**Hand-over after the visit to the pump skid builder**

They build pump skids for fuel depots and need an explosion-proof cable gland, M20, for round unarmoured cable. It leads one cable into a junction box in gas zones 1 and 2. They and their sister plants would take 30,000 a year.

**Cable.** Sheaths run from 6 to 14 mm, and one gland must take them all without spare inserts. The cable is clamped within half a metre of the box. A sideways pull must not damage the sheath.

**Boxes.** There are two kinds, both metal, with a bare flat pad 34 mm across round each entry:
- Flameproof: tapped M20 x 1.5, 6H, in walls of 12 mm or more, countersunk to 21 mm at most.
- Increased safety: plain holes of 20.2 to 20.5 mm in walls of 1.5 to 8 mm.

Terminals limit the entry thread to 15 mm inside the pad's face. IEC 60079-1 asks for eight full threads on it. Outside, the fitted gland may stand out 40 mm at most. It must earth itself to the wall without a separate lead.

**Loads.** With a cable fitted, it must hold 30 bar from inside the box for 10 seconds. Fitters use ordinary open spanners, with 12 N m to tighten on to the cable and 15 N m to fix the gland in the wall.

**Surroundings.** Outdoors, with salt air, oil and diesel mist, from -40 to +100 °C at the entry. IP68. They want ten years of service.

**Before cabling.** Boxes hang on site for months before the electricians come. The entry must keep out water and dust in that time. The circuit is dead then, so the closed entry need not stop a flame.

# The design

**What the 6 to 14 mm range demands**

The cable range is the hard part. The seal must let a 14 mm sheath through when slack, then close by 8 mm on a 6 mm one and still hold 30 bar. The sheath pressure therefore has to exceed 3 MPa at both ends of the range.

Two axial loads add up. Tightening to 12 N m, with friction of 0.15 at thread and nose, gives 12,000 / (0.24 + 2.08 + 1.40) = 3.2 kN. An explosion on a 23.5 mm chamber gives 3 MPa x 434 mm² = 1.3 kN. Together they make 4.5 kN.

**One thick rubber sleeve, squeezed endways**

Two interchangeable seals would each have an easier range, but the customer refuses inserts. A single sleeve has to do it by volume: rubber shortened in a closed chamber can only move inward.

The seal is 23.3 mm outside, 14.1 mm inside and 16 mm long, about 4,000 mm³. Round a 6 mm cable, that volume fills the chamber when the seal is about 10.6 mm long, so the bore closes after roughly 5.4 mm of travel. The nut has 8.6 mm from first touch to its stop, which leaves 3.2 mm to build pressure.

A 12 mm seal would save 5.3 mm of projection, but it would grip a 6 mm sheath over only 8 mm, too little to trust on a greased one. A 20 mm seal would give a longer grip. It adds 4 mm of barrel and about 1.3 mm of nut travel, which takes the projection from 37 to 43 mm, over the 40 mm limit.

The seal's nose tapers at 35 degrees to the axis and sits in a seat of the same slope, which turns part of the thrust inward. The seat ends at 18.4 mm on a flat ledge round the 14.2 mm cable passage. Behind the taper the seal's wall is 4.6 mm thick, against a gap of 4.1 mm round a 6 mm cable, which helps to keep the rest of the seal from following its nose down the passage. Low-temperature fluorocarbon rubber suits the oil and diesel mist, and stands 100 °C for longer than nitrile.

**Pushing without twisting**

A nut turning directly on rubber would drag and twist it. A flat brass ring, 0.8 mm thick, goes between them. The nut's nose slips on the metal while the ring stays with the rubber.

The ring is 23.2 mm across in a 23.5 mm chamber, so the gap at its edge is only 0.15 mm a side, apart from the thread's own grooves. The barrel's thread has the same 23.5 mm core and runs out without a relief. The ring therefore keeps its play over the whole stroke and has no relief groove to drop into.

**Nut inside the barrel**

A cap nut over the barrel would need a barrel wall, a thread and a cap wall outside the 23.5 mm chamber: about 33 mm, so 34 mm bar. A male nut inside the barrel needs only an M25 x 1.5 thread and 2 mm of wall, which makes 29 mm and fits 30 mm hexagon bar. The next size down, 27 mm, could not hold the wall seal's groove, which reaches 27.4 mm. Body and nut share the 30 mm spanner size.

On a 14 mm cable the rubber stops the nut early, with about 4 mm of thread engaged. Then 4.5 kN over π x 23.5 x 4 x 0.75 = 221 mm² is 20 MPa in shear. The rubber reaches 4.5 kN / 280 mm² = 16 MPa, and the barrel's hoop stress is 16 x 25 / (2 x 2) = 100 MPa. Half-hard C360 brass yields at about 300 MPa.

The thread's lead angle is 1.1 degrees, far below its friction angle, so the loaded rubber keeps the nut where it was set.

**Sealing and earthing at the wall**

A flat rubber gasket under the shoulder would take the whole clamping force with nothing to limit its squeeze, and it would creep. An O-ring in a face groove lets metal meet metal.

The groove runs from 21.2 to 27.4 mm, outside the countersink, and is 1.9 mm deep. A 20 x 2.5 mm O-ring stretched into it is squeezed by 22% and fills 79% of the groove. Outside it, a 1 mm wide land bears on the pad and earths the gland. At 15 N m the locknut pulls with about 4.2 kN, which puts 47 MPa on the land's 89 mm².

The entry is 15 mm long. Behind the shoulder a relief of 18 mm diameter lets the shoulder seat on a tapped wall. Between relief and end chamfer lie 12.4 mm of full thread, or eight turns. In a 12 mm wall more than six of them engage.

**Closing the entry before cabling**

A plug in the wall would be one more threaded piece, and the gland itself would still have to be fitted later. A plain brass disc between ring and seal uses the parts already there. The nut is set one turn, 1.5 mm, past touching, which presses the disc on the seal and the seal on its seat. The fitter unscrews the nut, takes the disc out and puts the ring back.

**How the pieces are made**

At 30,000 a year, body and nut are turned from C360 hexagon bar, which cuts quickly and needs no work on the flats. Stainless steel would resist salt too, but it cuts more slowly and its threads tend to gall. Nickel plating protects the brass.

The barrel's thread, chamber and seat are cut in one chucking, so they share an axis. Our lathe has no face-grooving tool, so the O-ring's groove is milled. Its 3.1 mm width admits a 3 mm cutter, which passes the entry thread.

Ring and disc are blanked from one thickness of C260 strip. The seal is compression-moulded, parting at the chamfer on its flat face. The O-ring and the M20 locknut, 24 mm across flats and 3 mm thick, are bought.

**Order of assembly**

The O-ring is rolled over the entry thread into its groove. The seal goes into the barrel taper first, followed by disc and ring. The nut is screwed in one turn past touching, and the locknut goes on the entry thread.

**Check against the brief**

- **Cable of 14 mm passes:** met, but by only 0.1 mm at the slack seal's 14.1 mm bore, which may have to stretch a little if it is moulded small or has taken a set under the disc. The metal bores are 14.2 mm or more.
- **30 bar for 10 seconds:** on 14 mm cable met by calculation for a freshly tightened seal only, with 3.2 kN / 280 mm² = 11 MPa in the rubber. How much of that is left after years of heat and set, and at -40 °C, isn't shown and has to be measured on aged seals. On 6 mm not met yet: even with a 12 mm nitrile seal, sheath pressure is estimated at only 3.3 MPa or a little more. Lengthwise creases could leak, and on a greased sheath the seal's nose can slip into the passage. This end must be tested on a mandrel before release. A seal that slips could let a flame out, so it is 16 mm long, with barrel and nut to match, for more grip behind the nose. Whether that is enough, or the nose also needs stiffer rubber, has to be shown on a greased mandrel with the fluorocarbon rubber: a longer seal rubs more on the barrel and a stiffer one takes more thrust to close, so either may bring the 3.3 MPa below 3.
- **Entry thread:** met, with eight full threads, but with no margin on its length of 15 mm.
- **Projection:** met, 37.4 mm as delivered, and under 38.1 mm with any cable clamped, within 40 mm.
- **34 mm pad:** met. The shoulder is 29.8 mm across. In a 1.5 mm wall the gland can sit about 0.6 mm off centre, and land and O-ring still bear on the pad.
- **Wall thickness:** met, since the locknut has thread at both 1.5 and 8 mm.
- **12 N m on the cable:** met by the stresses above. With thread and nose oiled, at a friction of 0.10, the load rises to 6.0 kN and the hoop stress to 134 MPa, still under half the yield.
- **15 N m in the wall:** the neck carries 4.2 kN on 96 mm², a mean of 44 MPa. The bought locknut is usually tightened to 7 N m. Its thread would see about 40 MPa in shear, so this is to be tested.
- **Earthing:** not shown yet. The path is through land and thread, or land and locknut in a plain hole. The land lies outside the O-ring, so the contact's resistance has to be measured after salt spray, in both kinds of wall.
- **Sideways pull:** to be tested. The cable bends first over a 3 mm radius inside the nut, then over the mouth's 2 mm.
- **IP68, blanked and cabled:** to be tested.
- **Salt air, oil and diesel mist, -40 to +100 °C for ten years:** to be tested, for the plating and above all for the rubber. Nitrile held at 100 °C throughout should not be expected to last ten years. The seal can be drawn out and renewed. To reach ten years, seal and O-ring are of low-temperature fluorocarbon rubber, which stands the heat, oil and diesel but costs far more and has to be tested at -40 °C. It also tears at less stretch than nitrile, and a 6 mm cable draws the rubber at the bore out 14.1/6 x 16/10.6 = 3.5 times towards the sheath, so it must be checked there for splits.

One trade-off remains open. On a 14 mm cable over 5 mm of the seal's side lies on the barrel's thread, the price of a short barrel with enough travel for 6 mm. If the crests cut the rubber in a trial at 12 N m, the barrel needs more smooth length before release. The 40 mm limit leaves about 2 mm for that. Clearing the thread altogether would take over 5 mm, and so the customer's consent to a longer gland.

**A grip still to be proved**

The model that follows has one rubber throughout its seal, without a stiffer nose. The trial on a greased 6 mm mandrel holds up its release, since a seal that slips or splits may not stop a flame.

design.py (build123d, millimetres) builds the pieces and their assembly, and ends with product, the parts list, where each made piece names the folder of its shop programs. Its other words: bodies: what moves as one, the first standing still; joints: a tree, each at 0 in the pose drawn; stops: copies that meet at the end of a range; followers: pushed along until they touch; springs: their two ends; order: each copy with the way it comes from, and how far; show: about six seconds of the product at work; stands: false if it is held, hung or bolted down; mounted: what a wall, door or bench holds; comes_out: pulls right out; part_of: the larger machine; yearly: how many are made in a year; spec: the ratings, loads, sizes and flows of such a product; tools: tool points with their payload.

FILE: design.py
"""Explosion-proof cable gland M20 for unarmoured cable of 6 to 14 mm, as delivered with its blanking disc."""
from math import radians, tan

from build123d import *


PITCH = 1.5
EDGE = 0.3
FLATS = 30  # half-hard hexagon bar of body and pressure nut, spanner size to ISO 272
FACE_D = 29.8  # of the body's collar and the nut's outer face
BEVEL = tan(radians(30))  # slope of the hexagons' corners and of the threads' flanks

# Body: z = 0 at the barrel's rim
BARREL_D = 29
HEX_FROM = 17
HEX_TO = 22.5
BODY_CORNERS = 33
SHOULDER = 26  # bears on the wall outside the O-ring
SHOULDER_EDGE = 0.2
GROOVE_IN = 21.2  # the O-ring's face groove lies outside the wall's hole and its countersink
GROOVE_OUT = 27.4  # four fifths full
GROOVE_DEPTH = 1.9  # the wall squeezes the cord by nearly a quarter
GROOVE_FLOOR = SHOULDER - GROOVE_DEPTH
ENTRY_D = 20  # M20 x 1.5 to IEC 60423, class 6g to ISO 965
ENTRY_L = 15  # eight full threads between neck and chamfer, as IEC 60079-1 asks
LEAD_IN = 0.9  # chamfer at the entry's end, down to the neck's diameter
BODY_L = SHOULDER + ENTRY_L
NECK_D = 18  # thread relief that lets the shoulder seat on a tapped wall
NECK_L = 1.1
GLAND_D = 25  # M25 x 1.5 between barrel and pressure nut
GLAND_L = 13.1  # runs out without a relief, so that no groove takes the rubber or the ring
CHAMBER_D = 23.5  # also the thread's core, in the middle of 6H
LEDGE_AT = 23  # the conical seat ends on a flat ledge that backs the seal's nose
LEDGE_R = 0.4  # spares the rubber
PASSAGE_D = 14.2
OUTLET_R = 1  # spares the sheath

# Pressure nut: z = 0 at the flange's outer face
FLANGE_T = 3.5
NUT_CORNERS = 32.5
SLEEVE_L = 14.8  # with the disc out, it clamps a 6 mm cable with most of a turn to spare
NUT_L = FLANGE_T + SLEEVE_L
NUT_BORE = 20
MOUTH_R = 2
PILOT_L = 2  # plain nose that follows the ring into the smooth chamber
LIP_BORE = 14.4  # a lip in the nose backs the whole ring and the rubber that bulges through it
LIP_L = 3
LIP_R = 3  # a cable pulled sideways bends over this, to IEC 60079-0
UNDERCUT_D = 22.8  # of the nose, and of the narrow thread relief under the flange
UNDERCUT_L = 1.2

# Cable seal: z = 0 at its flat face
SEAL_D = 23.3
SEAL_BORE = 14.1  # passes a 14 mm cable; the wall is thicker than the passage's gap round a 6 mm one
SEAL_L = 16  # for grip behind the nose on a thin, greased sheath
TAPER_L = 3.5
TAPER = tan(radians(35))  # slope of the seal's nose and of its seat
TIP_D = SEAL_D - 2 * TAPER_L * TAPER
SEAL_EDGE = 1
PRELOAD = PITCH  # one turn past touching; the seal keeps its free shape and is drawn into its seat

# Anti-friction ring and blanking disc
DISC_D = 23.2
STRIP_T = 0.8
RING_BORE = LIP_BORE

# Entry O-ring and locknut, both bought
ORING_BORE = 20  # stretched onto the groove's inner wall, but drawn at its free size
CORD = 2.5
LOCK_FLATS = 24  # spanner size to ISO 272
LOCK_CORNERS = 26
LOCK_T = 3
WALL = 3  # room left for the enclosure's wall

# Places along the axis, from the barrel's rim
AXIS_Z = FLATS / 2
SEAT_AT = LEDGE_AT - (CHAMBER_D - TIP_D) / 2 / TAPER
SEAL_X = LEDGE_AT - SEAL_L + PRELOAD
DISC_X = SEAL_X - STRIP_T
RING_X = DISC_X - STRIP_T
NUT_X = RING_X - NUT_L
LOCK_X = SHOULDER + WALL
TRAVEL = SLEEVE_L - RING_X  # of the nut, until its flange meets the rim


def bevel_l(d, other_d):
    """Length of a bevel between two diameters."""
    return abs(d - other_d) / 2 * BEVEL


# Turned outlines as (diameter, z)
BARREL_OUTLINE = [
    (BARREL_D - 2 * EDGE, 0), (BARREL_D, EDGE), (BARREL_D, HEX_FROM),
    (BODY_CORNERS, HEX_FROM + bevel_l(BODY_CORNERS, BARREL_D))]
ENTRY_OUTLINE = [
    (BODY_CORNERS, HEX_TO - bevel_l(BODY_CORNERS, FACE_D)), (FACE_D, HEX_TO),
    (FACE_D, SHOULDER - SHOULDER_EDGE), (FACE_D - 2 * SHOULDER_EDGE, SHOULDER),
    (ENTRY_D, SHOULDER), (ENTRY_D, BODY_L - LEAD_IN), (NECK_D, BODY_L)]
SEAT_OUTLINE = [(CHAMBER_D, SEAT_AT), (TIP_D, LEDGE_AT)]
NUT_OUTLINE = [
    (FACE_D, 0), (NUT_CORNERS, bevel_l(NUT_CORNERS, FACE_D)), (NUT_CORNERS, FLANGE_T),
    (GLAND_D, FLANGE_T), (GLAND_D, NUT_L - PILOT_L - bevel_l(GLAND_D, UNDERCUT_D)), (UNDERCUT_D, NUT_L - PILOT_L),
    (UNDERCUT_D, NUT_L - EDGE), (UNDERCUT_D - 2 * EDGE, NUT_L)]
LIP_OUTLINE = [(NUT_BORE, NUT_L - LIP_L - (NUT_BORE - LIP_BORE) / 2), (LIP_BORE, NUT_L - LIP_L)]


def section(outline):
    """The half section between an outline and the axis."""
    points = [(0, outline[0][1]), *((d / 2, z) for d, z in outline), (0, outline[-1][1])]
    with BuildSketch(Plane.XZ) as half:
        Polygon(*points, align=None)
    return half.sketch


def relief(floor_d, crest_d, z, length):
    """The section of a thread relief: square at z, with a flank as steep as the thread's at its far end."""
    flank = bevel_l(crest_d, floor_d)
    with BuildSketch(Plane.XZ) as groove:
        with BuildLine():
            Polyline((crest_d / 2, z), (floor_d / 2, z), (floor_d / 2, z + length), (crest_d / 2, z + length + flank), close=True)
        make_face()
    return groove.sketch


def rim(part, d, end):
    """The round edge of diameter d at the lower (0) or upper (-1) end."""
    return part.edges().filter_by(GeomType.CIRCLE).filter_by(lambda e: abs(e.radius - d / 2) < 0.01).sort_by(Axis.Z)[end]


def make_body():
    with BuildPart() as body:
        with BuildSketch():
            RegularPolygon(FLATS / 2, 6, major_radius=False)
        extrude(amount=BODY_L)
        revolve(section(BARREL_OUTLINE + ENTRY_OUTLINE), Axis.Z, mode=Mode.INTERSECT)
        revolve(relief(NECK_D, ENTRY_D, SHOULDER, NECK_L), Axis.Z, mode=Mode.SUBTRACT)
        # O-ring groove
        with BuildSketch(Plane.XY.offset(SHOULDER)):
            Circle(GROOVE_OUT / 2)
            Circle(GROOVE_IN / 2, mode=Mode.SUBTRACT)
        extrude(amount=-GROOVE_DEPTH, mode=Mode.SUBTRACT)
        # Thread, seal chamber, conical seat, ledge and cable passage
        bore = [(GLAND_D, 0), (GLAND_D, GLAND_L), (CHAMBER_D, GLAND_L + bevel_l(GLAND_D, CHAMBER_D)), *SEAT_OUTLINE,
                (PASSAGE_D, LEDGE_AT), (PASSAGE_D, BODY_L)]
        revolve(section(bore), Axis.Z, mode=Mode.SUBTRACT)
        chamfer(rim(body, GLAND_D, 0), EDGE)
        fillet(rim(body, PASSAGE_D, 0), LEDGE_R)
        fillet(rim(body, PASSAGE_D, -1), OUTLET_R)
    return body.part


def make_pressure_nut():
    with BuildPart() as nut:
        with BuildSketch():
            RegularPolygon(FLATS / 2, 6, major_radius=False)
        extrude(amount=NUT_L)
        revolve(section(NUT_OUTLINE), Axis.Z, mode=Mode.INTERSECT)
        revolve(relief(UNDERCUT_D, GLAND_D, FLANGE_T, UNDERCUT_L), Axis.Z, mode=Mode.SUBTRACT)
        revolve(section([(NUT_BORE, 0), *LIP_OUTLINE, (LIP_BORE, NUT_L)]), Axis.Z, mode=Mode.SUBTRACT)
        fillet(rim(nut, NUT_BORE, 0), MOUTH_R)
        fillet(rim(nut, LIP_BORE, 0), LIP_R)
        chamfer(rim(nut, LIP_BORE, -1), EDGE)
    return nut.part


def make_cable_seal():
    with BuildPart() as seal:
        revolve(section([(SEAL_D, 0), (SEAL_D, SEAL_L - TAPER_L), (TIP_D, SEAL_L)]), Axis.Z)
        Hole(SEAL_BORE / 2)
        chamfer(rim(seal, SEAL_D, 0), SEAL_EDGE)
    return seal.part


def make_antifriction_ring():
    with BuildPart() as ring:
        with BuildSketch():
            Circle(DISC_D / 2)
            Circle(RING_BORE / 2, mode=Mode.SUBTRACT)
        extrude(amount=STRIP_T)
    return ring.part


def make_blanking_disc():
    with BuildPart() as disc:
        with BuildSketch():
            Circle(DISC_D / 2)
        extrude(amount=STRIP_T)
    return disc.part


def make_locknut():
    with BuildPart() as nut:
        with BuildSketch():
            Circle(LOCK_CORNERS / 2)
            Circle(ENTRY_D / 2, mode=Mode.SUBTRACT)
        extrude(amount=LOCK_T)
        chamfer(nut.edges().filter_by(GeomType.CIRCLE), EDGE)
        with BuildSketch():
            RegularPolygon(LOCK_FLATS / 2, 6, major_radius=False)
        extrude(amount=LOCK_T, mode=Mode.INTERSECT)
    return nut.part


def make_o_ring():
    with BuildPart() as ring:
        Torus((ORING_BORE + CORD) / 2, CORD / 2)
    return ring.part


def on_axis(x):
    """A piece's place: its z along the gland's axis, a flat of its hexagon down."""
    return Location(Plane((x, 0, AXIS_Z), x_dir=(0, 1, 0), z_dir=(1, 0, 0)))


def thread(male, d, start, end):
    return {"male": male, "d": d, "pitch": PITCH, "from": [0, 0, start], "to": [0, 0, end]}


def turned(mm):
    """Degrees that a nut turns to advance so far."""
    return round(360 * mm / PITCH)


if __name__ == "__main__":
    assembly = Compound(children=[
        on_axis(0) * make_body(),  # Body-1
        on_axis(SEAL_X) * make_cable_seal(),  # Cable seal-1
        on_axis(DISC_X) * make_blanking_disc(),  # Blanking disc-1
        on_axis(RING_X) * make_antifriction_ring(),  # Antifriction ring-1
        on_axis(NUT_X) * make_pressure_nut(),  # Pressure nut-1
        on_axis(GROOVE_FLOOR + CORD / 2) * make_o_ring(),  # O-ring-1
        on_axis(LOCK_X) * make_locknut(),  # Locknut-1
    ])

AXIS = {"at": [0, 0, AXIS_Z], "axis": [1, 0, 0]}
product = {
    "name": "Explosion-proof cable gland M20",
    "yearly": 30000,
    "pieces": {
        "Body": {"folder": "body", "material": "brass C360", "finish": "nickel",
                 "threads": [thread(False, GLAND_D, 0, GLAND_L), thread(True, ENTRY_D, SHOULDER + NECK_L, BODY_L)]},
        "Pressure nut": {"folder": "pressure_nut", "material": "brass C360", "finish": "nickel",
                         "threads": [thread(True, GLAND_D, FLANGE_T + UNDERCUT_L, NUT_L - PILOT_L)]},
        "Locknut": {"bought": "hex lock nut M20x1.5, 24 across flats, 3 high", "material": "brass", "finish": "nickel",
                    "grams": 5.3, "threads": [thread(False, ENTRY_D, 0, LOCK_T)]},
        "Antifriction ring": {"folder": "antifriction_ring", "material": "brass C260", "finish": "nickel"},
        "Blanking disc": {"folder": "blanking_disc", "material": "brass C260", "finish": "nickel"},
        "Cable seal": {"folder": "cable_seal", "material": "rubber FKM", "finish": "black rubber"},
        "O-ring": {"bought": f"ORING {ORING_BORE}x{CORD}", "material": "rubber FKM", "finish": "black rubber"},  # both rubbers of low-temperature grade
    },
    "bodies": {
        "body": ["Body-1", "Cable seal-1", "O-ring-1"],
        "nut": ["Pressure nut-1"],
        "ring and disc": ["Antifriction ring-1", "Blanking disc-1"],  # two loose pieces; the disc comes out for a cable
        "locknut": ["Locknut-1"],
    },
    "joints": [
        # The flange reaches the rim only with the disc out and a thin cable in; otherwise the rubber stops the nut
        {"name": "tighten", "type": "screw", "on": "body", "moves": "nut", **AXIS, "pitch": PITCH,
         "range": [-turned(RING_X), turned(TRAVEL)], "comes_out": True},
        # Ring and disc ride on the thread's crests and the chamber's wall, and lift out once the nut is off
        {"name": "squeeze", "type": "slide", "on": "body", "moves": "ring and disc", **AXIS, "range": [-PRELOAD, TRAVEL]},
        # In use a wall of 1.5 to 11 mm lies between locknut and shoulder
        {"name": "lock", "type": "screw", "on": "body", "moves": "locknut", **AXIS, "pitch": PITCH,
         "range": [-turned(WALL), turned(BODY_L - LOCK_X)], "comes_out": True},
    ],
    "followers": [{"joint": "squeeze", "between": ["Antifriction ring-1", "Pressure nut-1"], "toward": -1}],
    # The rubber returns the ring and loads the thread; as it shortens, its bore also closes on the cable
    "springs": [{"copy": "Cable seal-1", "from": ["body", [SEAL_X + SEAL_L, 0, AXIS_Z]], "to": ["ring and disc", [SEAL_X, 0, AXIS_Z]]}],
    "stops": [
        {"joint": "tighten", "at": turned(TRAVEL), "between": ["Pressure nut-1", "Body-1"]},
        {"joint": "lock", "at": -turned(WALL), "between": ["Locknut-1", "Body-1"]},
    ],
    "order": [
        {"put": ["Body-1"]},
        {"put": ["O-ring-1"], "from": [1, 0, 0], "travel": 20},
        {"put": ["Cable seal-1"], "from": [-1, 0, 0], "travel": 30},
        {"put": ["Blanking disc-1"], "from": [-1, 0, 0], "travel": 20},
        {"put": ["Antifriction ring-1"], "from": [-1, 0, 0], "travel": 20},
        {"put": ["Pressure nut-1"], "from": [-1, 0, 0], "travel": 20},
        {"put": ["Locknut-1"], "from": [1, 0, 0], "travel": 20},
    ],
    "show": [
        {"move": {"tighten": -turned(PRELOAD), "lock": turned(4 * PITCH)}, "seconds": 1.5},
        {"move": {"lock": 0}, "seconds": 1.5},
        {"move": {"tighten": turned(1.5 * PITCH)}, "seconds": 2},
        {"move": {"tighten": 0}, "seconds": 1},
    ],
    "stands": False,
    "mounted": ["Body-1"],
    "part_of": "explosion-proof enclosure",
    "spec": {
        "mates": [["Body-1", "gland M20", [SHOULDER, 0, AXIS_Z], [-1, 0, 0]]],
        "swap": {"pull": [-1, 0, 0], "grip": "Body-1", "release": "lock", "live": False, "tools": True},
        "ip": 68,
        "grams": 130,
        "size": [BODY_L - NUT_X, BODY_CORNERS, FLATS],
        # 30 bar holds with a cable fitted: the disc keeps out water and dust, and is no flameproof plug
        "loads": [{"in": "Body-1", "bar": 30}, {"joint": "tighten", "newton_metres": 12}, {"joint": "lock", "newton_metres": 15}],
    },
}
